**Background**

Small scrap dealers, electricians and home workshops collect offcuts of cable. Bare copper sells for more than copper in its jacket, but slitting jackets with a knife is slow and cuts hands. They need a hand-cranked bench machine that slits the jacket lengthwise, so that it can be peeled off by hand. About 4,000 machines a year are planned. Price matters a good deal: this is a tool between cheap and middling, bought to pay for itself.

**Goals**

- Take round cable from 1.5 to 18 mm across, with jackets up to 5 mm thick. Scrap is often bent and flattened.
- Let the user set the depth of cut, and hold it within 0.1 mm while cutting, so that the copper isn't scored.
- Feed at least 3 m of any cable a minute at one turn of the crank a second.
- Need no more than 60 N at the handle for the toughest cable.
- Let the slit cable and loose scraps come out without winding round the moving parts.
- Allow the cutter to be taken out with hand tools for sharpening.

**Constraints**

- The toughest cables press on the cutter with 400 N and need 250 N of pull.
- In a jam, the user may put 200 N on the handle. Nothing may bend or break.
- It is fixed to a bench with four 5 mm screws. It may stand at the bench's edge.
- With the crank off, a cordless drill with a 10 mm chuck must be able to drive it.
- It stands no more than 280 mm above the bench at any setting, and has a mass of 2.5 kg at most.
- Fingers must be kept from the cutter and from the running-in point on the feed side.
- It is used in dusty sheds and garages, with a drop of oil now and then.

# The design

## What the cable asks for

An 18 mm cable that has been flattened can measure a sixth more across, so I size the passage for 21 mm. At the other end I allow for 1 mm wire.

There are three load cases:

- **Cutting:** 400 N pushes the cutter and the support under the cable apart.
- **Feeding:** 250 N of pull along the cable.
- **Jam:** 200 N on the handle.

Depth is the hard part. It has to stay within 0.1 mm while the force swings between nothing and 400 N.

## Roller below, blade above

A toothed V roller carries the cable, centres it and draws it in. A round blade idles above it and slits the top. Heights below count from the top of the base.

| Choice | Taken | Alternative | Why it loses |
|---|---|---|---|
| What is driven | roller | blade | the drive would have to follow the blade's 26 mm of travel |
| Depth | screw | spring | to hold 0.1 mm over 400 N it needs 4,000 N/mm |
| Ratio | crank on the roller's shaft | 2:1 gears | thin wire feeds at 1.8 m/min, below 3 |
| Crank's room | swings past the bench's edge | shaft raised above the crank's sweep | 33 mm more height gives 280 mm with no room for knuckles |
| Feed guide | sliding plate with four holes | fixed plate | the holes would overlap, as the cables' centres lie only 67 to 82 mm up |

The V has an angle of 84° and runs from 18 mm diameter at its bottom to 36 mm at its rim. A 21 mm cable touches each flank 11.7 mm from the bottom (10.5 / tan 42°). The flank is 12.1 mm long, so the cable still lies on it.

That contact is 17.7 mm from the shaft's axis. With a crank of 82 mm, the hand force is 250 × 17.7 / 82 = 54 N. A 1.5 mm wire is gripped at a radius of 9.6 mm, and feeds at 2π × 0.0096 × 60 = 3.6 m/min.

## Holding the depth

The frame is one flat bar, 45 × 5 mm, bent to a hat section. Its legs have to carry the roller's shaft anyway, so they also guide the blade's carrier, and no guide posts are needed.

An M10 screw in the frame top moves the carrier 1.5 mm a turn, or 0.2 mm for each of the knob's seven lobes. A nut and washer push the carrier down. A thin nut under its bridge lifts it, with 0.2 mm of end play. Cutting always pushes upward, and the lock nut pulls the screw the same way, so neither play nor locking shifts the depth while the blade cuts.

Taken as simple beams under 400 N, the frame top gives about 0.015 mm, the shaft 0.02 mm and the axle 0.005 mm.

Three brass gib screws in the left leg set the carrier's side play to 0.06 mm. This puts the carrier 0.47 mm off the middle. The two nuts that clamp the blade's bearing on its axle bring the edge back over the V.

A screw in each end of the axle holds it in the carrier. The 8.5 mm heads run in 8.8 mm slots in the legs and take the cable's drag. They also stop the axle itself at the slots' lower ends, with the edge 0.4 mm above the roller. The flange bearings' bolt holes have 1 mm of clearance, which could use up that gap. The shaft therefore passes through 12.2 mm holes in the legs, which let it rise by only 0.11 mm.

## Getting cable in and out

The inlet plate slides 26.5 mm up and 28.5 mm down, to bring its 3, 8, 13 or 22 mm hole level with the wire. At least 2 mm of metal stays between the holes.

At the outlet, a bent tooth points into the V and lifts the wire out. It must rise 5.7 to 9.8 mm for wires of 1.5 to 18 mm. Its plate is soft aluminium, so that a mistake marks the tooth and not the blade.

A guard closes the carrier's back. An arch in its skirt stands 7.5 mm above the edge to pass the jacket. A keeper angle on the right leg stops the skirt from tilting rearward.

## Materials and processes at 4,000 a year

| Piece | Material | Process | What it asks of the shape |
|---|---|---|---|
| Base | S235 | laser, tapped | flat, 4 mm for four pitches of M6 |
| Frame | S235 | bar bent, then milled | one thickness, faced down to 4 mm at the feet; slots and shaft holes milled together |
| Lugs (4) | S235 | sawn, welded, tapped | 4 mm proud, so that the plates pass over the weld |
| Carrier | 6061-T6 | extruded, sawn, skimmed | constant section |
| Keeper | 6063-T6 | sawn angle | stock section, one mitre |
| Guard, inlet plate | 304 | laser | no bends |
| Outlet plate | 5052-H32 | laser, one bend | a tooth long enough for the die |
| Blade | D2 | turned, hardened, ground | grinding stock |
| Roller halves (2) | 42CrMo4 | investment cast, V and bore ground | split at the V, so that the teeth draw from a die |
| Shaft, spindle, axle | 42CrMo4 | turned | shaft ground for its fits |
| Crank arm | 6061-T6 | sawn bar | holes only |
| Knob, grip | phenolic | compression moulded | 1° draft |

Making carrier and arm of steel would add 0.4 kg and use up the mass limit.

Bought parts are the 6000 bearing in the blade, two 12 mm flange bearing units, the M10 screw with its nuts and washer, and standard screws, nuts and washers.

## Building it

1. Weld the lugs to the frame, tap them, coat the frame and screw it to the base.
2. Slide in the carrier with its guard. Run the lock nut up the knob's screw, turn the screw through frame top, collar nut, washer and carrier, then add the thin nut.
3. Clamp the blade on its axle on the bench. Hold it in the carrier, and put the two axle screws in through the slots. Set the gib screws.
4. Fit the right flange unit, hold the roller halves in place, push the shaft through and add the left unit. Tighten both where the shaft spins free.
5. Centre roller and blade, and check the 0.4 mm gap with a feeler.
6. Fit keeper, plates and crank.

## Verdicts and weak spots

| Target | Verdict |
|---|---|
| Cable of 1.5 to 18 mm | met; the raised edge stands 26.35 mm over the V's bottom, and 21 mm cable needs 26.2 mm. Hanging on its end play the blade just touches such a cable, which lifts it. Fully lowered, the edge stops at 0.4 mm, and 1.5 mm wire reaches 1.9 mm |
| Jacket of 5 mm | met; 7 mm before the blade's hub rubs |
| Depth within 0.1 mm | to be tested; the beams give 0.04 mm, bearings and threads come on top |
| 3 m/min | met without slip, 3.6 at the thinnest wire; to pull 250 N under 400 N the teeth need a grip of 250 × sin 42° / 400 = 0.42, to be tested on the toughest cable |
| 60 N at the handle | to be tested; the pull alone takes 54 N at 21 mm, which leaves 6 N for the drag of bearings, seals and outlet tooth |
| Cable and scraps come out freely | to be tested |
| Cutter out with hand tools | met; two screws, then it leaves at the front |
| 200 N jam | to be tested. Shaft at its step: 13.4 N m of bending and 16.4 N m of torque on 9 mm, 274 MPa combined. The tapped hole across the shaft is its weakest place. The crank screw in it takes 16.4 N m / 4.5 mm = 3.6 kN of shear, friction left out. The stress in both has to be worked out before release |
| Bench screws, at the bench's edge | met, four 5.5 mm holes; it has to stand at the edge, as the crank swings 33 mm below the bench top |
| 10 mm chuck | met, 9 mm shank, 49 mm long |
| 280 mm high | met, 247 mm with the blade fully up |
| 2.5 kg | to be checked; about 2.1 kg so far, which leaves 0.4 kg for the tunnel and the outlet guard |
| Fingers on the feed side | missed: the 22 mm hole admits a finger when no cable fills it, and a raised blade over a lowered inlet plate leaves a gap of up to 33 mm under the guard's arch. Before release, a fixed tunnel must enclose the feed side, so long that a finger in its mouth reaches neither roller nor blade. Bent scrap and thin wire must then be tried through it |
| Fingers on the outlet side | missed: nothing covers the blade there |
| Dusty sheds | to be tested; screw and slots lie open |
| Price | not costed; parts and labour at 4,000 a year have to be added up before release |

The outlet side is open, and fingers can reach the blade there, whether crank or drill drives it. Before release, the machine must get a guard there that lets slit cable and scraps out, keeps a finger in its opening from reaching the blade, and comes off with hand tools for sharpening. The model still lacks both this guard and the feed tunnel. A drill should run slowly, with its clutch set no higher than the cable needs.

Some other weak spots remain. The outlet plate travels 27 mm, more than any wire needs. Above 12 mm its tooth can meet a lowered blade, so its slots must be shortened to stop it there. Locking the depth takes a spanner, and roller and blade are centred by hand.

design.py (build123d, millimetres) builds the pieces and their assembly, and ends with product, the parts list, where each made piece names the folder of its shop programs. Its other words: bodies: what moves as one, the first standing still; joins: how the copies of a body hold; joints: a tree, each at 0 in the pose drawn; after: joints that move first; holds_by: the pair that keeps a setting, or hand, or load; stops: copies that meet at the end of a range; couples: gears, screws, belts and cables; order: each copy with the way it comes from, and how far; show: about six seconds of the product at work; stands: false if it is held, hung or bolted down; mounted: what a wall, door or bench holds; edge: stands at a table's edge; yearly: how many are made in a year; spec: the ratings, loads, sizes and flows of such a product.

FILE: design.py
"""Hand-cranked scrap wire stripper for wire of 1 to 21 mm.

The wire enters at the rear. Shaft, blade axle and adjusting screw lie in the plane y = 0.
"""
from math import acos, atan2, cos, degrees, radians, sin, sqrt, tan

from build123d import *


# Threads, clearance holes, broken edges
M4, M5, M6, M8, M10 = 4, 5, 6, 8, 10
PITCH = {M4: 0.7, M5: 0.8, M6: 1, M8: 1.25, M10: 1.5}
CLEAR = {M4: 4.5, M5: 5.2, M6: 6.6}  # close on M5, whose screws also locate
CHAMFER = 0.5

# Bought parts
CAP_HEAD = {M4: (7, 3), M5: (8.5, 4), M6: (10, 5)}  # ISO 4762: head, key
SET_KEY = {M4: 2, M6: 3}  # ISO 4026
WASHER = {M4: (4.3, 9, 0.8), M6: (6.4, 12, 1.6)}  # ISO 7089: bore, outside, thickness
LOCK_WASHER = (6.1, 9.9, 1.6)  # DIN 7980 M6, no wider than the head
THRUST_BORE, THRUST_D, THRUST_T = 10.5, 25, 1.25  # fender washer
HEX_AF, NUT_H, THIN_NUT_H, BOLT_HEAD_H = 16, 8.4, 5, 6.4  # M10
BEARING_D, BEARING_W, RING_D = 26, 8, 15.1  # ball bearing 6000
UNIT_L, UNIT_D, UNIT_PITCH, UNIT_END = 63, 38, 48, 11  # oval flange unit KFL001, 12 mm bore
UNIT_T, UNIT_H, UNIT_HOLE, UNIT_TILT = 5.5, 11.5, 7, 12
COLLAR_D, COLLAR_H, COLLAR_SCREW_AT, COLLAR_SCREW_L = 17, 16, 13.5, 3

# Base
BASE_L, BASE_W, BASE_R = 143, 50, 4
BASE_T = 4
BENCH_HOLE, BENCH_X, BENCH_Y = 5.5, 130, 33

# Carrier; the legs guide it sideways, the heads of the axle screws and the adjusting screw fore and aft
CARRIER_W, CARRIER_H, CARRIER_D = 54.5, 54, 41
CARRIER_LEG, CARRIER_BRIDGE = 10, 11
FORK_W = CARRIER_W - 2 * CARRIER_LEG
LEAD_IN, LEAD_IN_L = 0.3, 5  # the milled sides run out below the top
SEAT_W, SEAT_DEPTH = 11, 0.6  # a groove that sinks the right axle screw clear of the flange unit
SCREW_HOLE, REAR_PLAY, END_PLAY = 12, 0.2, 0.2

# Axle: it is fitted with blade and nuts on the bench, and screwed between the carrier's legs
AXLE_DROP, AXLE_L, AXLE_CHAMFER = 41, FORK_W - 0.04, 1
AXLE_SEAT_D, AXLE_SEAT_L, AXLE_RUN_OUT = M10 - 0.01, 4, 0.75  # shaft seat 6000, g6: the inner ring stands still and slides on
AXLE_SCREW_L, AXLE_TAP = 16, 9
AXLE_HEAD = CAP_HEAD[M5][0]

# Frame; heights count from the top of the base
FRAME_T, FRAME_R = 5, 5
FRAME_W, FRAME_FRONT, FRAME_REAR = 65.5, -20, 25
FRAME_H = 170
FOOT_X, FOOT_SCREW_X = 54, 45
FOOT_T = 4
SHAFT_H = 57
SHAFT_HOLE = 12.2  # milled with the slot: it keeps the roller within 0.11 of its height, however the flange units are shifted
CARRIER_TOP, SLOT_TOP, SLOT_W = 143, 133, AXLE_HEAD + 0.3
LEG_IN, LEG_OUT = FRAME_W / 2 - FRAME_T, FRAME_W / 2
FRAME_D, FRAME_MID = FRAME_REAR - FRAME_FRONT, (FRAME_REAR + FRAME_FRONT) / 2
AXLE_H = CARRIER_TOP - AXLE_DROP
LUG_W, LUG_T, FRONT_LUG_H, REAR_LUG_H = 11, 9, 38, 61
LUG_PROUD = 4  # the plates pass over the 3 mm weld beads
LUG_X, LUG_FRONT, LUG_REAR = LEG_OUT + LUG_W / 2, FRAME_FRONT - LUG_PROUD, FRAME_REAR + LUG_PROUD
UNIT_HOLES = [(-s * UNIT_PITCH / 2 * sin(radians(UNIT_TILT)), SHAFT_H + s * UNIT_PITCH / 2 * cos(radians(UNIT_TILT))) for s in (1, -1)]

# Three gib screws, flush in the left leg, take up the carrier's play against the right leg
GIB_FRONT, GIB_REAR, GIB_LOW, GIB_HIGH, GIB_L, SIDE_PLAY = -12, 17, 104, 121, 6, 0.03
GIB_SCREWS = [(GIB_FRONT, GIB_LOW), (GIB_REAR, GIB_LOW), (GIB_FRONT, GIB_HIGH)]
CARRIER_X = LEG_IN - SIDE_PLAY - CARRIER_W / 2
GIB_TIP = CARRIER_X - CARRIER_W / 2 - SIDE_PLAY

# Keeper: an angle on the right leg, whose lip backs the guard's skirt
KEEPER_W, KEEPER_T, KEEPER_TOP = 20, 1.5, 111
KEEPER_LIP, KEEPER_L, KEEPER_MITRE = 15, 43, 33
KEEPER_Y, KEEPER_SCREWS, KEEPER_REAR = 17.5, (104, 80), FRAME_REAR + KEEPER_T

# Blade guard
GUARD_W, GUARD_T, GUARD_CORNER, GUARD_SKIRT = 53, 1.5, 5, 10.5
ARCH_D, ARCH_OVER = 24, 7.5  # an arch in the skirt, so high over the edge that any jacket the blade can slit passes
GUARD_SCREW_X, GUARD_TAP = 12, 9
CARRIER_REAR = FRAME_REAR - REAR_PLAY - GUARD_T

# Blade
BLADE_D, BLADE_T, BEVEL_L = 44, 2.4, 6
BLADE_HUB_D, BLADE_HUB_W = 30, 11
BLADE_SEAT, BLADE_SHOULDER = BEARING_D - 0.02, 23  # housing seat 6000, N7

# Adjusting screw and star knob
SCREW_L, SCREW_TIP = 90, 1
KNOB_H, KNOB_AT, KNOB_HUB_D, KNOB_HUB_H = 32, 199, 28, 13.5
LOBES, LOBE_AT, LOBE_R, VALLEY_R, LOBE_H, LOBE_PHASE = 7, 19, 7.8, 3, 12, 6
DOME_R, DOME_ARC, KNOB_EDGE, DRAFT = 30, 24, 1.2, 1
KNOB_WALL, KNOB_POCKET = 3.5, 8
SCREW_HEAD_AT = CARRIER_TOP - CARRIER_BRIDGE - END_PLAY - THIN_NUT_H - SCREW_TIP + SCREW_L

# Roller half; lengths count from the bottom of the V
TEETH = 18
V_ANGLE, V_BOTTOM_D, ROLLER_D = 84, 18, 36
BACK_D, BACK_AT, ROLLER_HUB_D, ROLLER_L, ROLLER_FILLET = 29, 13, 26, 25.5, 1
ROOT_D, ROOT_ANGLE, ROOT_W, GAP_ANGLE, GAP_DEPTH = 15, 28, 1, 40, 6.5
ROLLER_SCREW_AT = 19.5
CREST_AT = (ROLLER_D - V_BOTTOM_D) / 2 * tan(radians(V_ANGLE / 2))

# Shaft; its small end also goes into a 10 mm drill chuck
SHAFT_D, SHAFT_HALF, DRIVE_D, DRIVE_L = 12, 53, 9, 49
SLIP, FLAT_DEPTH, FLAT_L, SET_SCREW_L = 0.02, 1, 11, 8
FLATS = (-ROLLER_SCREW_AT, ROLLER_SCREW_AT)

# Crank
ARM_X, ARM_T, ARM_W, CRANK_R, ARM_BELOW, ARM_ABOVE = -82.5, 12, 16, 82, 13, 12
CRANK_SCREW_L = 10  # through the arm's back into a thread across the shaft
STUD_L, STUD_PROUD, STUD_HEAD = 18, 0.5, 9.5
STUD_CONE, STUD_RELIEF = (STUD_HEAD - M8) / 2, 2  # the head seats in a countersink in the arm
SPANNER, SPANNER_AT, SPANNER_W = 5.5, 14, 5  # flats under the grip
GRIP_L, GRIP_D, GRIP_NOSE_D, GRIP_NOSE_L, GRIP_EDGE = 52, 16.5, 11, 18, 1
GRIP_BORE, GRIP_WELL_D, GRIP_WELL, GRIP_PLAY = 6.5, 10, 7, 0.2
JOURNAL_D, JOURNAL_L, JOURNAL_TAP = GRIP_BORE - GRIP_PLAY, GRIP_L - GRIP_WELL + 2 * GRIP_PLAY, 9

# Guide plates
PLATE_T = 2
OUTLET_W, OUTLET_H, OUTLET_R, OUTLET_AT = 93, 47, 7, 2
OUTLET_TRAVEL = 27
OUTLET_SLOT_W = 8
TOOTH_FOOT, TOOTH_ROOT, TOOTH_W, TOOTH_L, TOOTH_ANGLE, TOOTH_TIP = 11, 2.5, 8, 12, 55, 0.8
INLET_W, INLET_H, INLET_R, INLET_AT = 91, 66, 5, 29
INLET_SLOT_W, INLET_SLOT_L = 7, 61
# Diameter and height over the middle. The plate's travel brings each hole to the line of its wire
FEED_HOLES = [(22, 9), (13, -10.5), (8, 26.5), (3, -20.5)]

# Travel of the inlet plate and the blade. Fully up, the edge clears wire of 21 mm
INLET_UP = REAR_LUG_H - M6 / 2 - INLET_AT - (INLET_H - INLET_SLOT_L) / 2
INLET_DOWN = INLET_SLOT_L - M6 - INLET_UP
EDGE_GAP = 0.4
DOWN = AXLE_H - BLADE_D / 2 - SHAFT_H - V_BOTTOM_D / 2 - EDGE_GAP
UP = FRAME_H - FRAME_T - CARRIER_TOP - THRUST_T - NUT_H
SLOT_BOTTOM = AXLE_H - DOWN - AXLE_HEAD / 2

ON_BASE = (Align.CENTER, Align.CENTER, Align.MIN)
HANGING = (Align.CENTER, Align.CENTER, Align.MAX)


def make_base():
    with BuildPart() as base:
        with BuildSketch():
            RectangleRounded(BASE_L, BASE_W, BASE_R)
            with GridLocations(BENCH_X, BENCH_Y, 2, 2):
                Circle(BENCH_HOLE / 2, mode=Mode.SUBTRACT)
            with GridLocations(2 * FOOT_SCREW_X, 0, 2, 1):
                Circle(M6 / 2, mode=Mode.SUBTRACT)
        extrude(amount=BASE_T)
    return base.part


def make_frame():
    """One flat bar bent to a hat section, and faced under its feet."""
    sole = FOOT_T - FRAME_T
    with BuildPart() as frame:
        with BuildSketch(Plane.XZ.offset(-FRAME_REAR)) as hat:
            Polygon((0, FRAME_H), (0, FRAME_H - FRAME_T), (LEG_IN, FRAME_H - FRAME_T), (LEG_IN, sole), (FOOT_X, sole),
                    (FOOT_X, FOOT_T), (LEG_OUT, FOOT_T), (LEG_OUT, FRAME_H), align=None)
            for radius, corners in ((FRAME_R, [(LEG_IN, FRAME_H - FRAME_T), (LEG_OUT, FOOT_T)]),
                                    (FRAME_R + FRAME_T, [(LEG_OUT, FRAME_H), (LEG_IN, sole)])):
                fillet([hat.vertices().sort_by_distance(c)[0] for c in corners], radius)
            mirror(about=Plane.YZ)
        extrude(amount=FRAME_D)
        split(bisect_by=Plane.XY)
        with BuildSketch(Plane.YZ):  # both legs: axle slot, shaft hole, threads for the flange unit
            with Locations((0, (SLOT_TOP + SLOT_BOTTOM) / 2)):
                SlotOverall(SLOT_TOP - SLOT_BOTTOM, SLOT_W, rotation=90)
            with Locations((0, SHAFT_H)):
                Circle(SHAFT_HOLE / 2)
            with Locations(*UNIT_HOLES):
                Circle(M6 / 2)
        extrude(amount=LEG_OUT, both=True, mode=Mode.SUBTRACT)
        with BuildSketch(Plane.YZ):  # right leg: threads for the keeper
            with Locations(*[(KEEPER_Y, h) for h in KEEPER_SCREWS]):
                Circle(M6 / 2)
        extrude(amount=LEG_OUT, mode=Mode.SUBTRACT)
        with BuildSketch(Plane.YZ):  # left leg: threads for the gib screws
            with Locations(*GIB_SCREWS):
                Circle(M6 / 2)
        extrude(amount=-LEG_OUT, mode=Mode.SUBTRACT)
        with Locations((0, 0, FRAME_H)):
            Hole(M10 / 2, FRAME_T)
        with Locations((-FOOT_SCREW_X, FRAME_MID, FOOT_T), (FOOT_SCREW_X, FRAME_MID, FOOT_T)):
            Hole(CLEAR[M6] / 2, FOOT_T)
    return frame.part


def make_lug():
    with BuildPart() as lug:
        Box(LUG_W, LUG_W, LUG_T, align=ON_BASE)
        Hole(M6 / 2)
    return lug.part


def make_keeper():
    """Origin: the top of the angle's outer corner. The mitre clears the flange unit."""
    with BuildPart() as keeper:
        with BuildSketch():
            Rectangle(KEEPER_T, KEEPER_W, align=Align.MAX)
            Rectangle(KEEPER_LIP, KEEPER_T, align=Align.MAX)
        extrude(amount=-KEEPER_L)
        split(bisect_by=Plane.XY.offset(-KEEPER_L).rotated((-KEEPER_MITRE, 0, 0)))
        with Locations(*[Plane.YZ * Pos(KEEPER_Y - KEEPER_REAR, h - KEEPER_TOP) for h in KEEPER_SCREWS]):
            Hole(CLEAR[M6] / 2, KEEPER_T)
    return keeper.part


def carrier_section(stock=0):
    """The extrusion has stock on both faces of each leg."""
    outside, inside = CARRIER_W / 2 + stock, FORK_W / 2 - stock
    with BuildSketch() as section:
        Polygon((0, 0), (0, -CARRIER_BRIDGE), (inside, -CARRIER_BRIDGE), (inside, -CARRIER_H), (outside, -CARRIER_H),
                (outside, -LEAD_IN_L * (1 + stock / LEAD_IN)), (CARRIER_W / 2 - LEAD_IN, 0), align=None)
        mirror(about=Plane.YZ)
        with Locations((CARRIER_W / 2 - SEAT_DEPTH, -AXLE_DROP)):
            Rectangle(SEAT_W, SEAT_W, align=(Align.MIN, Align.CENTER), mode=Mode.SUBTRACT)
    return section.sketch


def make_carrier():
    """Origin: the middle of the screw's hole in its top."""
    back = Plane.XZ.offset(-CARRIER_REAR)
    with BuildPart() as carrier:
        with BuildSketch(back):
            add(carrier_section())
        extrude(amount=CARRIER_D)
        Hole(SCREW_HOLE / 2, CARRIER_BRIDGE)
        with Locations(Plane.YZ * Pos(0, -AXLE_DROP)):
            Hole(CLEAR[M5] / 2)
        with Locations(*[back * Pos(x, -CARRIER_BRIDGE / 2) for x in (-GUARD_SCREW_X, GUARD_SCREW_X)]):
            Cylinder(M4 / 2, GUARD_TAP, align=ON_BASE, mode=Mode.SUBTRACT)
            Cylinder((M4 - PITCH[M4]) / 2, GUARD_TAP + 3 * PITCH[M4], align=ON_BASE, mode=Mode.SUBTRACT)
    return carrier.part


def make_guard():
    """Closes the carrier's back; its skirt covers the blade on the side where the wire runs in."""
    with BuildPart() as guard:
        with BuildSketch() as outline:
            Rectangle(GUARD_W, CARRIER_H + GUARD_SKIRT, align=(Align.CENTER, Align.MAX))
            chamfer(outline.vertices().group_by(Axis.Y)[0], GUARD_CORNER)
            with Locations((0, ARCH_OVER - ARCH_D / 2 - AXLE_DROP - BLADE_D / 2)):
                Circle(ARCH_D / 2, mode=Mode.SUBTRACT)
            fillet(outline.vertices(), GUARD_T)
            with Locations((-GUARD_SCREW_X, -CARRIER_BRIDGE / 2), (GUARD_SCREW_X, -CARRIER_BRIDGE / 2)):
                Circle(CLEAR[M4] / 2, mode=Mode.SUBTRACT)
        extrude(amount=GUARD_T)
    return guard.part


def make_axle():
    """A plain seat between two threads. Its nuts clamp the inner ring, and shift the blade over the V."""
    ends = [Rot(turn, 0, 0) * Pos(0, 0, AXLE_L / 2) for turn in (0, 180)]
    with BuildPart() as axle:
        Cylinder(AXLE_SEAT_D / 2, AXLE_SEAT_L)
        with Locations(*ends):
            Cylinder(M10 / 2, (AXLE_L - AXLE_SEAT_L) / 2, align=HANGING)
        chamfer(axle.edges().group_by(Axis.Z)[0] + axle.edges().group_by(Axis.Z)[-1], AXLE_CHAMFER)
        with Locations(*ends):
            Hole(M5 / 2, AXLE_TAP)
            Hole((M5 - PITCH[M5]) / 2, AXLE_TAP + 3 * PITCH[M5])
    return axle.part


def make_blade():
    with BuildPart() as blade:
        with BuildSketch(Plane.XZ) as section:
            bevel, hub, half = BLADE_D / 2 - BEVEL_L, BLADE_HUB_D / 2, BLADE_HUB_W / 2
            Polygon((0, -half), (hub, -half), (hub, -BLADE_T / 2), (bevel, -BLADE_T / 2), (BLADE_D / 2, 0),
                    (bevel, BLADE_T / 2), (hub, BLADE_T / 2), (hub, half), (0, half), align=None)
            fillet([section.vertices().sort_by_distance((hub, s * BLADE_T / 2))[0] for s in (1, -1)], CHAMFER)
            chamfer([section.vertices().sort_by_distance((hub, s * half))[0] for s in (1, -1)], CHAMFER)
        revolve()
        with Locations((0, 0, half)):
            CounterBoreHole(BLADE_SHOULDER / 2, BLADE_SEAT / 2, half + BEARING_W / 2)
        chamfer(blade.edges().group_by(Axis.Z)[-1].sort_by(SortBy.RADIUS)[0], CHAMFER)
    return blade.part


def ring(bore, outside, height):
    with BuildPart() as part:
        Cylinder(outside / 2, height, align=ON_BASE)
        Hole(bore / 2)
    return part.part


def star(inset=0):
    """The knob's outline: lobes, and valleys that touch them."""
    half, reach = radians(180 / LOBES), LOBE_R + VALLEY_R
    lobe = Vector(LOBE_AT, 0)
    valley = Vector(LOBE_AT * cos(half) + sqrt(reach**2 - (LOBE_AT * sin(half)) ** 2), 0).rotate(Axis.Z, 180 / LOBES)
    touch = lobe + (valley - lobe) * (LOBE_R - inset) / reach
    before = Vector(touch.X, -touch.Y)
    with BuildSketch() as outline:
        with BuildLine():
            for k in range(LOBES):
                turn = LOBE_PHASE + k * 360 / LOBES
                ThreePointArc([p.rotate(Axis.Z, turn) for p in (before, lobe + (LOBE_R - inset, 0), touch)])
                RadiusArc(touch.rotate(Axis.Z, turn), before.rotate(Axis.Z, turn + 360 / LOBES), VALLEY_R + inset)
        make_face()
    return outline.sketch


def make_knob():
    """Origin: the underside of the hub. The mould parts just above the lobes' lower edge."""
    parting, rim = Plane.XY.offset(KNOB_HUB_H + KNOB_EDGE), (LOBE_AT + LOBE_R + 1, KNOB_HUB_H + LOBE_H)
    hub_h = KNOB_HUB_H + KNOB_POCKET
    with BuildPart() as knob:
        extrude(parting * star(), KNOB_H, dir=(0, 0, 1), taper=DRAFT)
        with BuildSketch(Plane.XZ):
            with BuildLine():
                crown = CenterArc((0, KNOB_H - DOME_R), DOME_R, 90, -DOME_ARC)
                TangentArc(crown @ 1, rim, tangent=crown % 1)
                Polyline(rim, (rim[0], 0), (0, 0), (0, KNOB_H))
            make_face()
        revolve(mode=Mode.INTERSECT)
        fillet(knob.faces().sort_by_distance((0, LOBE_AT, KNOB_H))[0].outer_wire().edges(), KNOB_EDGE)
        extrude(parting * star(), KNOB_EDGE, dir=(0, 0, -1))
        fillet(knob.edges().group_by(Axis.Z)[0], KNOB_EDGE - 0.1)
        extrude(Pos(0, 0, KNOB_HUB_H) * star(KNOB_WALL), KNOB_POCKET, dir=(0, 0, 1), taper=DRAFT, mode=Mode.SUBTRACT)
        Cone(KNOB_HUB_D / 2, KNOB_HUB_D / 2 + hub_h * tan(radians(DRAFT)), hub_h, align=ON_BASE)
        fillet(knob.edges().group_by(Axis.Z)[0], KNOB_EDGE)
        with Locations((0, 0, SCREW_HEAD_AT - KNOB_AT)):
            add(make_adjusting_screw(), mode=Mode.SUBTRACT)
    return knob.part


def roller_body(stock=0):
    """Half of the V roller, along z from the bottom of the V: a toothed cone and its hub. The casting has stock on the V."""
    root = Plane(origin=(ROOT_D / 2, 0, 0), x_dir=(0, 1, 0), z_dir=(sin(radians(ROOT_ANGLE)), 0, cos(radians(ROOT_ANGLE))))
    with BuildPart() as gap:
        with BuildSketch(root):
            flank = ROOT_W / 2 + GAP_DEPTH * tan(radians(GAP_ANGLE / 2))
            Polygon((ROOT_W / 2, 0), (-ROOT_W / 2, 0), (-flank, -GAP_DEPTH), (flank, -GAP_DEPTH), align=None)
        extrude(amount=BACK_AT + 3, both=True)
    with BuildPart() as roller:
        with BuildSketch(Plane.XZ) as section:
            Polygon((0, 0), (V_BOTTOM_D / 2, 0), (ROLLER_D / 2, CREST_AT), (BACK_D / 2, BACK_AT), (ROLLER_HUB_D / 2, BACK_AT),
                    (ROLLER_HUB_D / 2, ROLLER_L), (0, ROLLER_L), align=None)
            if stock:
                Polygon((0, -stock), ((V_BOTTOM_D + stock) / 2, -stock), (ROLLER_D / 2, CREST_AT - 1.5 * stock),
                        (ROLLER_D / 2, CREST_AT), (0, CREST_AT), align=None)
            chamfer(section.vertices().sort_by_distance((ROLLER_HUB_D, ROLLER_L))[0], CHAMFER)
            fillet(section.vertices().sort_by_distance((ROLLER_HUB_D / 2, BACK_AT))[0], ROLLER_FILLET)
        revolve()
        with PolarLocations(0, TEETH, 180 / TEETH):
            add(gap.part, mode=Mode.SUBTRACT)
    return roller.part


def make_roller():
    with BuildPart() as roller:
        add(roller_body())
        Hole(SHAFT_D / 2)
        with Locations(Plane.YZ * Pos(0, ROLLER_SCREW_AT)):
            Cylinder(M6 / 2, ROLLER_HUB_D, align=HANGING, mode=Mode.SUBTRACT)
    return roller.part


def make_shaft():
    """Along x, from the bottom of the V."""
    with BuildPart() as shaft:
        with BuildSketch() as section:
            with Locations((-SHAFT_HALF, 0)):
                Rectangle(2 * SHAFT_HALF, (SHAFT_D - SLIP) / 2, align=Align.MIN)
                Rectangle(DRIVE_L, (DRIVE_D - SLIP) / 2, align=(Align.MAX, Align.MIN))
            corners = section.vertices().group_by(Axis.Y)
            chamfer([*corners[-1], corners[1].sort_by(Axis.X)[0]], CHAMFER)
        revolve(axis=Axis.X)
        with Locations(*[(x, 0, FLAT_DEPTH - SHAFT_D / 2) for x in FLATS]):
            Box(FLAT_L, SHAFT_D, SHAFT_D, align=HANGING, mode=Mode.SUBTRACT)
        with Locations(Plane.XZ * Pos(ARM_X, 0)):
            Hole(M5 / 2)
    return shaft.part


def make_arm():
    """Origin: the middle of the shaft's bore."""
    with BuildPart() as arm:
        with Locations((0, 0, -ARM_BELOW)):
            Box(ARM_T, ARM_W, ARM_BELOW + CRANK_R + ARM_ABOVE, align=ON_BASE)
        with Locations(Plane.YZ):
            Hole(DRIVE_D / 2)
        with Locations(Plane.YZ * Pos(0, CRANK_R, ARM_T / 2)):
            CounterSinkHole(M8 / 2, STUD_HEAD / 2, counter_sink_angle=90)
        with Locations(Plane.XZ):
            Cylinder(CLEAR[M5] / 2, ARM_W, align=HANGING, mode=Mode.SUBTRACT)
    return arm.part


def make_spindle():
    """Screwed through the arm from the inner side, until its head seats. Origin: the shoulder between the M8 stud and the grip's journal."""
    seat = STUD_PROUD - STUD_L
    with BuildPart() as spindle:
        with BuildSketch(Plane.XZ) as section:
            Polygon((0, -STUD_L), (STUD_HEAD / 2, -STUD_L), (STUD_HEAD / 2, seat), (M8 / 2, seat + STUD_CONE), (M8 / 2, 0), (0, 0), align=None)
            chamfer(section.vertices().sort_by_distance((M8 / 2, 0))[0], CHAMFER)
            chamfer(section.vertices().sort_by_distance((STUD_HEAD / 2, -STUD_L))[0], STUD_PROUD / 2)
            with Locations((JOURNAL_D / 2, seat + STUD_CONE)):
                Rectangle(M8, STUD_RELIEF, align=Align.MIN, mode=Mode.SUBTRACT)
        revolve()
        Cylinder(JOURNAL_D / 2, JOURNAL_L, align=ON_BASE)
        with Locations((0, 0, SPANNER_AT)), PolarLocations(SPANNER / 2, 2):
            Box(M8, M8, SPANNER_W, align=(Align.MIN, Align.CENTER, Align.MIN), mode=Mode.SUBTRACT)
        with Locations((0, 0, JOURNAL_L)):
            Hole(M4 / 2, JOURNAL_TAP)
            Hole((M4 - PITCH[M4]) / 2, JOURNAL_TAP + 3 * PITCH[M4])
    return spindle.part


def make_grip():
    """Along z from its nose. The mould parts where it is widest."""
    end_r = GRIP_D / 2 - (GRIP_L - GRIP_NOSE_L) * tan(radians(DRAFT))
    with BuildPart() as grip:
        with BuildSketch(Plane.XZ) as section:
            Polygon((0, 0), (GRIP_NOSE_D / 2, 0), (GRIP_D / 2, GRIP_NOSE_L), (end_r, GRIP_L), (0, GRIP_L), align=None)
            fillet([section.vertices().sort_by_distance(c)[0] for c in ((GRIP_NOSE_D / 2, 0), (end_r, GRIP_L))], GRIP_EDGE)
        revolve()
        Hole(GRIP_BORE / 2)
        with BuildSketch(Plane.XY.offset(GRIP_L)):
            Circle(GRIP_WELL_D / 2)
        extrude(amount=-GRIP_WELL, taper=DRAFT, mode=Mode.SUBTRACT)
    return grip.part


def outlet_flat(tooth_root):
    """The outlet plate's outline, from its lower edge up to the root of the tooth."""
    with BuildSketch() as outline:
        RectangleRounded(OUTLET_W, OUTLET_H, OUTLET_R, align=(Align.CENTER, Align.MIN))
        with Locations((0, OUTLET_H)):
            Polygon((-TOOTH_FOOT / 2, 0), (TOOTH_FOOT / 2, 0), (TOOTH_W / 2, TOOTH_ROOT), (-TOOTH_W / 2, TOOTH_ROOT), align=None)
            Rectangle(TOOTH_W, tooth_root, align=(Align.CENTER, Align.MIN))
        fillet([outline.vertices().sort_by_distance((s * TOOTH_FOOT / 2, OUTLET_H))[0] for s in (1, -1)], PLATE_T)
        with Locations(*[(x, FRONT_LUG_H - OUTLET_AT - OUTLET_TRAVEL / 2) for x in (-LUG_X, LUG_X)]):
            SlotOverall(OUTLET_TRAVEL + M6, OUTLET_SLOT_W, rotation=90, mode=Mode.SUBTRACT)
    return outline.sketch


def tooth_flat():
    with BuildSketch() as tooth:
        Polygon((-TOOTH_W / 2, 0), (TOOTH_W / 2, 0), (0, TOOTH_L), align=None)
        fillet(tooth.vertices().sort_by(Axis.Y)[-1], TOOTH_TIP)
    return tooth.sketch


def make_outlet_plate():
    """The tooth is bent toward the roller, and lifts the wire out of the V. Set under any wire, it clears the blade at any depth.

    It is of soft aluminium: left too high, it is nicked and the edge is not.
    """
    bend = Axis((0, OUTLET_H + TOOTH_ROOT, 2 * PLATE_T), (1, 0, 0))
    with BuildPart() as plate:
        extrude(outlet_flat(TOOTH_ROOT), PLATE_T)
        revolve(plate.faces().sort_by(Axis.Y)[-1], bend, TOOTH_ANGLE)
        extrude((Pos(0, OUTLET_H + TOOTH_ROOT) * tooth_flat()).rotate(bend, TOOTH_ANGLE), PLATE_T)
    return plate.part


def make_inlet_plate():
    with BuildPart() as plate:
        with BuildSketch():
            RectangleRounded(INLET_W, INLET_H, INLET_R)
            with GridLocations(2 * LUG_X, 0, 2, 1):
                SlotOverall(INLET_SLOT_L, INLET_SLOT_W, rotation=90, mode=Mode.SUBTRACT)
            for d, height in FEED_HOLES:
                with Locations((0, height)):
                    Circle(d / 2, mode=Mode.SUBTRACT)
        extrude(amount=PLATE_T)
    return plate.part


# Bought parts

def socket(key, top, depth):
    with BuildPart() as hexagon:
        with BuildSketch(Plane.XY.offset(top)):
            RegularPolygon(key / 2, 6, major_radius=False, rotation=30)
        extrude(amount=-depth)
    return hexagon.part


def shank(d, length):
    with BuildPart() as part:
        Cylinder(d / 2, length, align=HANGING)
        chamfer(part.edges().group_by(Axis.Z)[0], min(0.6, d / 8))
    return part.part


def hexagon(height):
    with BuildPart() as part:
        Cylinder(0.595 * HEX_AF, height, align=ON_BASE)
        chamfer(part.edges().filter_by(GeomType.CIRCLE), 0.09 * HEX_AF)
        with BuildSketch():
            RegularPolygon(HEX_AF / 2, 6, major_radius=False)
        extrude(amount=height, mode=Mode.INTERSECT)
    return part.part


def make_cap_screw(d, length):
    head, key = CAP_HEAD[d]
    with BuildPart() as screw:
        Cylinder(head / 2, d, align=ON_BASE)
        chamfer(screw.edges().group_by(Axis.Z)[-1], d / 12)
        add(shank(d, length))
        add(socket(key, d, 0.55 * d), mode=Mode.SUBTRACT)
    return screw.part


def make_set_screw(d, length):
    return shank(d, length) - socket(SET_KEY[d], 0, min(0.5 * d, 0.4 * length))


def make_nut(height):
    return hexagon(height) - Cylinder(M10 / 2, height, align=ON_BASE)


def make_adjusting_screw():
    return hexagon(BOLT_HEAD_H) + shank(M10, SCREW_L)


def make_outer_ring():
    with BuildPart() as outer:
        add(ring(RING_D + 0.5, BEARING_D, BEARING_W))
        with Locations((0, 0, 0), (0, 0, BEARING_W)):  # the shields lie below the ring's faces
            Cylinder(BEARING_D / 2 - 2, 0.6, mode=Mode.SUBTRACT)
    return outer.part


def make_unit_housing():
    """Housing, outer ring and seal of the flange unit; the bolt holes lie along y."""
    tip = Vector(UNIT_END / 2, UNIT_L / 2)
    tangent = PolarLocations(UNIT_D / 2, 1, degrees(atan2(tip.Y, tip.X) - acos(UNIT_D / 2 / tip.length))).locations[0].position
    with BuildPart() as housing:
        with BuildSketch() as flange:
            Polygon((0, 0), tangent, tip, (0, tip.Y), align=None)
            fillet(flange.vertices().sort_by_distance(tip)[0], 2)
            mirror(about=Plane.YZ)
            mirror(about=Plane.XZ)
        extrude(amount=UNIT_T)
        Cylinder(UNIT_D / 2 - 0.4, UNIT_H, align=ON_BASE)
        chamfer(housing.edges().group_by(Axis.Z)[-1], 0.5)
        with Locations((0, 0, UNIT_H)):
            Hole(UNIT_D / 2 - 3, 0.8)
            CounterBoreHole(COLLAR_D / 2 + 0.2, UNIT_D / 2 - 6, 1.5)
            with GridLocations(0, UNIT_PITCH, 1, 2):
                Hole(UNIT_HOLE / 2)
    return housing.part


def make_unit_collar():
    """The unit's extended inner ring, with threads toward -x and -y."""
    with BuildPart() as collar:
        with Locations((0, 0, 1)):
            add(ring(SHAFT_D, COLLAR_D, COLLAR_H - 1))
        chamfer(collar.edges().group_by(Axis.Z)[-1].sort_by(SortBy.RADIUS)[-1], 0.4)
        with Locations(Pos(0, 0, COLLAR_SCREW_AT) * Rot(0, -90, 0), Pos(0, 0, COLLAR_SCREW_AT) * Rot(90, 0, 0)):
            Cylinder(M4 / 2, COLLAR_D, align=ON_BASE, mode=Mode.SUBTRACT)
    return collar.part


Z_SHAFT, Z_AXLE, Z_CARRIER = BASE_T + SHAFT_H, BASE_T + AXLE_H, BASE_T + CARRIER_TOP
Z_GRIP, X_STUD = Z_SHAFT + CRANK_R, ARM_X + ARM_T / 2 + STUD_PROUD - STUD_L


def copies(name, count):
    return [f"{name}-{k + 1}" for k in range(count)]


def put(names, way, travel):
    return {"put": names, "from": way, "travel": travel}


def thread(male, d, start, end):
    return {"male": male, "d": d, "pitch": PITCH[d], "from": start, "to": end}


X, Y, Z, MINUS_X, MINUS_Y, MINUS_Z = [1, 0, 0], [0, 1, 0], [0, 0, 1], [-1, 0, 0], [0, -1, 0], [0, 0, -1]
TURN = 360 / PITCH[M10]  # degrees of the knob for a millimetre of the blade
UNIT = "flange bearing unit KFL001, 12 mm bore"

product = {
    "name": "Hand-cranked wire stripper",
    "yearly": 4000,
    "pieces": {
        "Base": {"folder": "base", "material": "mild steel S235", "finish": "black paint"},
        "Frame": {"folder": "frame", "material": "mild steel S235", "finish": "black paint",
                  "threads": [thread(False, M10, [0, 0, FRAME_H], [0, 0, FRAME_H - FRAME_T])]},
        "Lug": {"folder": "lug", "material": "mild steel S235", "finish": "black paint"},
        "Keeper": {"folder": "keeper", "material": "aluminium 6063-T6", "finish": "dark grey paint"},
        "Carrier": {"folder": "carrier", "material": "aluminium 6061-T6", "finish": "aluminium"},
        "Axle": {"folder": "axle", "material": "alloy steel 42CrMo4", "finish": "blackened steel",
                 "threads": [thread(True, M10, [0, 0, s * AXLE_L / 2], [0, 0, s * (AXLE_SEAT_L / 2 + AXLE_RUN_OUT)]) for s in (-1, 1)]},
        "Guard": {"folder": "guard", "material": "stainless steel 304", "finish": "stainless steel"},
        "Blade": {"folder": "blade", "material": "tool steel D2", "finish": "steel"},
        "Knob": {"folder": "knob", "material": "bakelite", "finish": "black plastic"},
        "Roller": {"folder": "roller", "material": "alloy steel 42CrMo4", "finish": "steel"},
        "Shaft": {"folder": "shaft", "material": "alloy steel 42CrMo4", "finish": "steel"},
        "Crank arm": {"folder": "arm", "material": "aluminium 6061-T6", "finish": "aluminium",
                      "threads": [thread(False, M8, [-ARM_T / 2, 0, CRANK_R], [ARM_T / 2 - STUD_CONE, 0, CRANK_R])]},
        "Spindle": {"folder": "spindle", "material": "alloy steel 42CrMo4", "finish": "zinc steel",
                    "threads": [thread(True, M8, [0, 0, 0], [0, 0, STUD_PROUD + STUD_CONE + STUD_RELIEF - STUD_L])]},
        "Grip": {"folder": "grip", "material": "bakelite", "finish": "black plastic"},
        "Outlet plate": {"folder": "outlet_plate", "material": "aluminium 5052-H32", "finish": "aluminium"},
        "Inlet plate": {"folder": "inlet_plate", "material": "stainless steel 304", "finish": "stainless steel"},
        "Adjusting screw": {"bought": f"ISO4017 M10x{SCREW_L}"},
        "Lock nut": {"bought": "ISO4032 M10"},
        "Collar nut": {"bought": "ISO4032 M10"},
        "Thrust washer": {"bought": f"fender washer {THRUST_BORE} x {THRUST_D} x {THRUST_T}", "material": "mild steel S235", "finish": "zinc steel", "grams": 4},
        "Retaining nut": {"bought": "ISO4035 M10"},
        "Axle nut": {"bought": "ISO4032 M10"},
        "Axle screw": {"bought": f"ISO4762 M5x{AXLE_SCREW_L}", "finish": "zinc steel"},
        "Gib screw": {"bought": f"ISO4026 M6x{GIB_L}", "material": "brass", "finish": "brass"},
        "Inner ring": {"bought": "BEARING 6000"},
        "Outer ring": {"bought": "BEARING 6000"},
        "Flange unit": {"bought": UNIT, "material": "zinc", "finish": "zinc steel", "grams": 60},
        "Unit collar": {"bought": UNIT, "material": "bearing steel 100Cr6", "finish": "steel", "grams": 14,
                        "threads": [thread(False, M4, [x * SHAFT_D / 2, y * SHAFT_D / 2, COLLAR_SCREW_AT], [x * COLLAR_D / 2, y * COLLAR_D / 2, COLLAR_SCREW_AT])
                                    for x, y in ((-1, 0), (0, -1))]},
        "Collar screw": {"bought": f"ISO4026 M4x{COLLAR_SCREW_L}"},  # these come fitted in the units and are only tightened
        "Unit screw": {"bought": "ISO4762 M6x12", "finish": "zinc steel"},
        "Lock washer": {"bought": "spring lock washer DIN 7980, 6 mm", "material": "spring steel", "finish": "zinc steel", "grams": 0.5},
        "Set screw": {"bought": f"ISO4026 M6x{SET_SCREW_L}"},
        "Crank screw": {"bought": f"ISO4762 M5x{CRANK_SCREW_L}"},
        "Foot screw": {"bought": "ISO4762 M6x8", "finish": "blackened steel"},
        "Keeper screw": {"bought": "ISO4762 M6x6", "finish": "blackened steel"},
        "Plate screw": {"bought": "ISO4762 M6x10", "finish": "blackened steel"},
        "Plate washer": {"bought": "ISO7089 M6"},
        "Guard screw": {"bought": "ISO4762 M4x8"},
        "Grip screw": {"bought": "ISO4762 M4x8"},
        "Grip washer": {"bought": "ISO7089 M4"},
    },
    "bodies": {
        "frame": ["Frame-1", "Base-1"],
        "carrier": ["Carrier-1", "Guard-1", *copies("Guard screw", 2), "Thrust washer-1", "Axle-1", *copies("Axle screw", 2),
                    *copies("Axle nut", 2), "Inner ring-1"],
        "blade": ["Blade-1", "Outer ring-1"],
        "screw": ["Adjusting screw-1", "Knob-1", "Collar nut-1", "Retaining nut-1"],
        "lock nut": ["Lock nut-1"],
        "shaft": ["Shaft-1", *copies("Roller", 2), *copies("Set screw", 2), *copies("Unit collar", 2), *copies("Collar screw", 4),
                  "Crank arm-1", "Crank screw-1", "Spindle-1", "Grip washer-1", "Grip screw-1"],
        "grip": ["Grip-1"],
        "outlet plate": ["Outlet plate-1"],
        "inlet plate": ["Inlet plate-1"],
    },
    "joins": [
        *[[lug, "Frame-1", "weld"] for lug in copies("Lug", 4)],  # MIG in a jig, 3 mm fillets beneath each lug and along the leg's edge
        ["Knob-1", "Adjusting screw-1", "overmould"],
        ["Outer ring-1", "Blade-1", "press"],  # against the shoulder, with retaining compound
        ["Collar nut-1", "Adjusting screw-1", "glue"],  # thread locker on this and all that follow
        ["Retaining nut-1", "Adjusting screw-1", "glue"],
        ["Spindle-1", "Crank arm-1", "glue"],
        ["Grip screw-1", "Spindle-1", "glue"],
        *[[screw, "Base-1", "glue"] for screw in copies("Foot screw", 2)],
        *[[screw, "Frame-1", "glue"] for screw in copies("Gib screw", 3)],
    ],
    "joints": [
        {"name": "depth", "type": "slide", "on": "frame", "moves": "carrier", "at": [0, 0, Z_AXLE], "axis": Z,
         "range": [-DOWN, UP], "after": {"lock": 10 * 360}},
        # The knob's screw runs in the frame top and turns freely in the carrier
        {"name": "knob", "type": "hinge", "on": "carrier", "moves": "screw", "at": [0, 0, Z_CARRIER], "axis": Z,
         "range": [-DOWN * TURN, UP * TURN], "after": {"lock": 10 * 360}, "holds_by": ["Lock nut-1", "Frame-1"]},
        # The lock nut seats on the frame top at every depth; its range and stop are those with the blade fully up
        {"name": "lock", "type": "screw", "on": "screw", "moves": "lock nut", "at": [0, 0, BASE_T + FRAME_H], "axis": Z,
         "pitch": PITCH[M10], "range": [-UP * TURN, (KNOB_AT - FRAME_H - NUT_H) * TURN], "after": {"knob": UP * TURN}},
        {"name": "blade", "type": "hinge", "on": "carrier", "moves": "blade", "at": [0, 0, Z_AXLE], "axis": X},
        {"name": "crank", "type": "hinge", "on": "frame", "moves": "shaft", "at": [0, 0, Z_SHAFT], "axis": X, "holds_by": "hand"},
        {"name": "grip", "type": "hinge", "on": "shaft", "moves": "grip", "at": [X_STUD - GRIP_L / 2, 0, Z_GRIP], "axis": X},
        # Each plate slides once its two screws are loosened, and both clamp it again; the outlet plate goes fully up only under a raised blade
        {"name": "outlet", "type": "slide", "on": "frame", "moves": "outlet plate", "at": [0, LUG_FRONT, BASE_T + FRONT_LUG_H], "axis": Z,
         "range": [0, OUTLET_TRAVEL], "after": {"knob": 10 * TURN}, "holds_by": ["Plate washer-1", "Outlet plate-1"]},
        {"name": "inlet", "type": "slide", "on": "frame", "moves": "inlet plate", "at": [0, LUG_REAR, BASE_T + REAR_LUG_H], "axis": Z,
         "range": [-INLET_DOWN, INLET_UP], "holds_by": ["Plate washer-3", "Inlet plate-1"]},
    ],
    "couples": [{"follows": "depth", "drive": "knob", "ratio": 1 / TURN, "between": ["Frame-1", "Adjusting screw-1"]}],
    "stops": [
        {"joint": "depth", "at": -DOWN, "between": ["Axle screw-2", "Frame-1"]},
        {"joint": "depth", "at": UP, "between": ["Collar nut-1", "Frame-1"]},
        {"joint": "lock", "at": -UP * TURN, "between": ["Lock nut-1", "Frame-1"]},
        {"joint": "outlet", "at": 0, "between": ["Outlet plate-1", "Plate screw-1"]},
        {"joint": "outlet", "at": OUTLET_TRAVEL, "between": ["Outlet plate-1", "Plate screw-1"]},
        {"joint": "inlet", "at": -INLET_DOWN, "between": ["Inlet plate-1", "Plate screw-3"]},
        {"joint": "inlet", "at": INLET_UP, "between": ["Inlet plate-1", "Plate screw-3"]},
    ],
    "order": [
        {"group": "weldment", "steps": [{"put": ["Frame-1"]}, put(["Lug-1", "Lug-3"], MINUS_X, 20), put(["Lug-2", "Lug-4"], X, 20)]},
        # The knob is moulded on the screw's head, not pushed on
        {"group": "knob", "steps": [{"put": ["Adjusting screw-1"]}, put(["Knob-1"], Z, 30), put(["Lock nut-1"], MINUS_Z, 60)]},
        {"put": ["Base-1"]},
        put(["@weldment"], Z, 20),
        put(copies("Foot screw", 2), Z, 15),
        {"group": "carrier", "steps": [{"put": ["Carrier-1"]}, put(["Guard-1"], Y, 10), put(copies("Guard screw", 2), Y, 15), put(["Thrust washer-1"], Z, 10)]},
        # Carrier, collar nut, cutter and roller halves are each held by hand until their screws or the shaft are in
        put(["@carrier"], Y, 60),
        put(["Collar nut-1"], MINUS_Y, 40),
        put(["@knob"], Z, 60),
        put(["Retaining nut-1"], MINUS_Z, 10),
        {"group": "blade", "steps": [{"put": ["Blade-1"]}, put(["Outer ring-1", "Inner ring-1"], X, 15)]},
        {"group": "cutter", "steps": [{"put": ["Axle-1"]}, put(["Axle nut-1"], MINUS_X, 20), put(["@blade"], X, 30), put(["Axle nut-2"], X, 20)]},
        put(["@cutter"], MINUS_Y, 50),
        put(["Axle screw-1"], MINUS_X, 25),
        put(["Axle screw-2"], X, 25),
        put(copies("Gib screw", 3), MINUS_X, 12),
        put(["Flange unit-2", "Unit collar-2"], X, 20),
        put(["Lock washer-3", "Lock washer-4"], X, 15),
        put(["Unit screw-3", "Unit screw-4"], X, 20),
        put(["Roller-2"], MINUS_Y, 45),
        put(["Roller-1"], MINUS_Y, 45),
        put(["Shaft-1"], MINUS_X, 95),
        # Both units are tightened where the shaft spins free in the legs' holes
        put(["Flange unit-1", "Unit collar-1"], MINUS_X, 80),
        put(["Lock washer-1", "Lock washer-2"], MINUS_X, 15),
        put(["Unit screw-1", "Unit screw-2"], MINUS_X, 20),
        put(["Set screw-1", "Set screw-2"], MINUS_Z, 12),
        put(["Collar screw-1"], MINUS_Z, 6),
        put(["Collar screw-3"], Z, 6),
        put(["Collar screw-2", "Collar screw-4"], MINUS_Y, 6),
        put(["Keeper-1"], Y, 25),
        put(copies("Keeper screw", 2), X, 12),
        put(["Outlet plate-1"], MINUS_Y, 20),
        put(["Plate washer-1", "Plate washer-2"], MINUS_Y, 10),
        put(["Plate screw-1", "Plate screw-2"], MINUS_Y, 15),
        put(["Inlet plate-1"], Y, 20),
        put(["Plate washer-3", "Plate washer-4"], Y, 10),
        put(["Plate screw-3", "Plate screw-4"], Y, 15),
        {"group": "crank", "steps": [{"put": ["Crank arm-1"]}, put(["Spindle-1"], X, 65), put(["Grip-1"], MINUS_X, 50),
                                     put(["Grip washer-1"], MINUS_X, 12), put(["Grip screw-1"], MINUS_X, 18)]},
        put(["@crank"], MINUS_X, 35),
        put(["Crank screw-1"], Y, 15),
    ],
    "show": [
        {"move": {"lock": 4 * 360}, "seconds": 0.7},
        {"move": {"knob": -4 * 360}, "seconds": 1.3},
        {"move": {"crank": 720, "grip": -720, "blade": -400}, "seconds": 3, "steady": True},
        {"move": {"knob": 0}, "seconds": 1},
        {"move": {"lock": 0}, "seconds": 0.5},
    ],
    "stands": False,
    "mounted": ["Base-1"],
    "edge": [-1, 0, BASE_L / 2 + 1],  # the crank swings below the base, so it overhangs the bench
    "spec": {
        "size": [220, None, 235],
        "grams": 2100,
        "mates": [["Blade-1", "housing seat 6000"], ["Shaft-1", "plain shank 9 for a 10 mm drill chuck"],
                  ["Base-1", "bench, four screws of 5 mm"]],
        "work": [{"drive": "knob", "by": "hand", "out": "depth", "travel": 21, "newtons": 400}],
        "loads": [{"on": "Blade-1", "newtons": 400, "way": Z}, {"on": "Roller-1", "newtons": 400, "way": MINUS_Z},
                  {"joint": "crank", "newton_metres": 4}, {"on": "Grip-1", "newtons": 200, "way": MINUS_Z}],
    },
}

if __name__ == "__main__":
    raised = Pos(0, 0, BASE_T)
    right, left = Rot(0, 90, 0), Rot(0, 0, 180) * Rot(0, 90, 0)  # z of a piece to +x or -x, and its x down
    front, rear, under = Rot(90, 0, 0), Rot(-90, 0, 0), Rot(180, 0, 0)  # z of a piece to -y, +y or down
    sides = ((-1, left), (1, right))
    lugs = [raised * Pos(s * LUG_X, y, h) * way for y, h, way in ((LUG_FRONT, FRONT_LUG_H, front), (LUG_REAR, REAR_LUG_H, rear)) for s in (-1, 1)]
    bolts = [raised * Pos(s * (LEG_OUT + UNIT_T), y, h) * way for s, way in sides for y, h in UNIT_HOLES]
    collars = [Pos(s * LEG_OUT, 0, Z_SHAFT) * right * turn for s, turn in ((-1, Rot(0, 180, 0)), (1, Rot(0, 0, 0)))]
    handle = Pos(X_STUD, 0, Z_GRIP) * left
    washer_t = WASHER[M6][2]
    assembly = Compound(children=[
        Location((0, FRAME_MID, 0)) * make_base(),  # Base-1
        raised * make_frame(),  # Frame-1
        *[lug * Pos(0, 0, -LUG_T) * make_lug() for lug in lugs],  # Lug
        *[raised * Pos(s * FOOT_SCREW_X, FRAME_MID, FOOT_T) * make_cap_screw(M6, 8) for s in (-1, 1)],  # Foot screw
        raised * Pos(LEG_OUT + KEEPER_T, KEEPER_REAR, KEEPER_TOP) * make_keeper(),  # Keeper-1
        *[raised * Pos(LEG_OUT + KEEPER_T, KEEPER_Y, h) * right * make_cap_screw(M6, 6) for h in KEEPER_SCREWS],  # Keeper screw
        *[raised * Pos(GIB_TIP - GIB_L, y, h) * left * make_set_screw(M6, GIB_L) for y, h in GIB_SCREWS],  # Gib screw
        Location((CARRIER_X, 0, Z_CARRIER)) * make_carrier(),  # Carrier-1
        Location((CARRIER_X, CARRIER_REAR + GUARD_T, Z_CARRIER)) * front * make_guard(),  # Guard-1
        *[Pos(CARRIER_X + s * GUARD_SCREW_X, CARRIER_REAR + GUARD_T, Z_CARRIER - CARRIER_BRIDGE / 2) * rear * make_cap_screw(M4, 8) for s in (-1, 1)],  # Guard screw
        Location((CARRIER_X, 0, Z_AXLE)) * right * make_axle(),  # Axle-1
        *[Pos(CARRIER_X + x, 0, Z_AXLE) * way * make_cap_screw(M5, AXLE_SCREW_L) for x, way in ((-CARRIER_W / 2, left), (CARRIER_W / 2 - SEAT_DEPTH, right))],  # Axle screw
        *[Pos(s * BEARING_W / 2, 0, Z_AXLE) * way * make_nut(NUT_H) for s, way in sides],  # Axle nut
        Location((-BEARING_W / 2, 0, Z_AXLE)) * right * ring(M10, RING_D, BEARING_W),  # Inner ring-1
        Location((-BEARING_W / 2, 0, Z_AXLE)) * right * make_outer_ring(),  # Outer ring-1
        Location((0, 0, Z_AXLE)) * right * make_blade(),  # Blade-1
        raised * Pos(0, 0, SCREW_HEAD_AT) * make_adjusting_screw(),  # Adjusting screw-1
        raised * Pos(0, 0, KNOB_AT) * make_knob(),  # Knob-1
        raised * Pos(0, 0, FRAME_H) * make_nut(NUT_H),  # Lock nut-1
        Location((0, 0, Z_CARRIER)) * ring(THRUST_BORE, THRUST_D, THRUST_T),  # Thrust washer-1
        Location((0, 0, Z_CARRIER + THRUST_T)) * make_nut(NUT_H),  # Collar nut-1
        Location((0, 0, Z_CARRIER - CARRIER_BRIDGE - END_PLAY - THIN_NUT_H)) * make_nut(THIN_NUT_H),  # Retaining nut-1
        Location((0, 0, Z_SHAFT)) * make_shaft(),  # Shaft-1
        *[Pos(0, 0, Z_SHAFT) * way * Rot(0, 0, 180) * make_roller() for s, way in sides],  # Roller
        *[Pos(x, 0, Z_SHAFT - SHAFT_D / 2 + FLAT_DEPTH - SET_SCREW_L) * under * make_set_screw(M6, SET_SCREW_L) for x in FLATS],  # Set screw
        *[Pos(s * LEG_OUT, 0, Z_SHAFT) * Rot(UNIT_TILT, 0, 0) * way * Rot(0, 0, 90) * make_unit_housing() for s, way in sides],  # Flange unit
        *[collar * make_unit_collar() for collar in collars],  # Unit collar
        *[collar * Pos(0, 0, COLLAR_SCREW_AT) * way * Pos(0, 0, (SHAFT_D - SLIP) / 2 + COLLAR_SCREW_L) * make_set_screw(M4, COLLAR_SCREW_L) for collar in collars for way in (Rot(0, -90, 0), front)],  # Collar screw
        *[bolt * ring(*LOCK_WASHER) for bolt in bolts],  # Lock washer
        *[bolt * Pos(0, 0, LOCK_WASHER[2]) * make_cap_screw(M6, 12) for bolt in bolts],  # Unit screw
        Location((ARM_X, 0, Z_SHAFT)) * make_arm(),  # Crank arm-1
        Location((ARM_X, ARM_W / 2, Z_SHAFT)) * rear * make_cap_screw(M5, CRANK_SCREW_L),  # Crank screw-1
        handle * make_spindle(),  # Spindle-1
        handle * Pos(0, 0, GRIP_PLAY) * make_grip(),  # Grip-1
        handle * Pos(0, 0, JOURNAL_L) * ring(*WASHER[M4]),  # Grip washer-1
        handle * Pos(0, 0, JOURNAL_L + WASHER[M4][2]) * make_cap_screw(M4, 8),  # Grip screw-1
        raised * Pos(0, LUG_FRONT - PLATE_T, OUTLET_AT) * Rot(0, 0, 180) * front * make_outlet_plate(),  # Outlet plate-1
        raised * Pos(0, LUG_REAR + PLATE_T, INLET_AT + INLET_H / 2) * front * make_inlet_plate(),  # Inlet plate-1
        *[lug * Pos(0, 0, PLATE_T) * ring(*WASHER[M6]) for lug in lugs],  # Plate washer
        *[lug * Pos(0, 0, PLATE_T + washer_t) * make_cap_screw(M6, 10) for lug in lugs],  # Plate screw
    ])
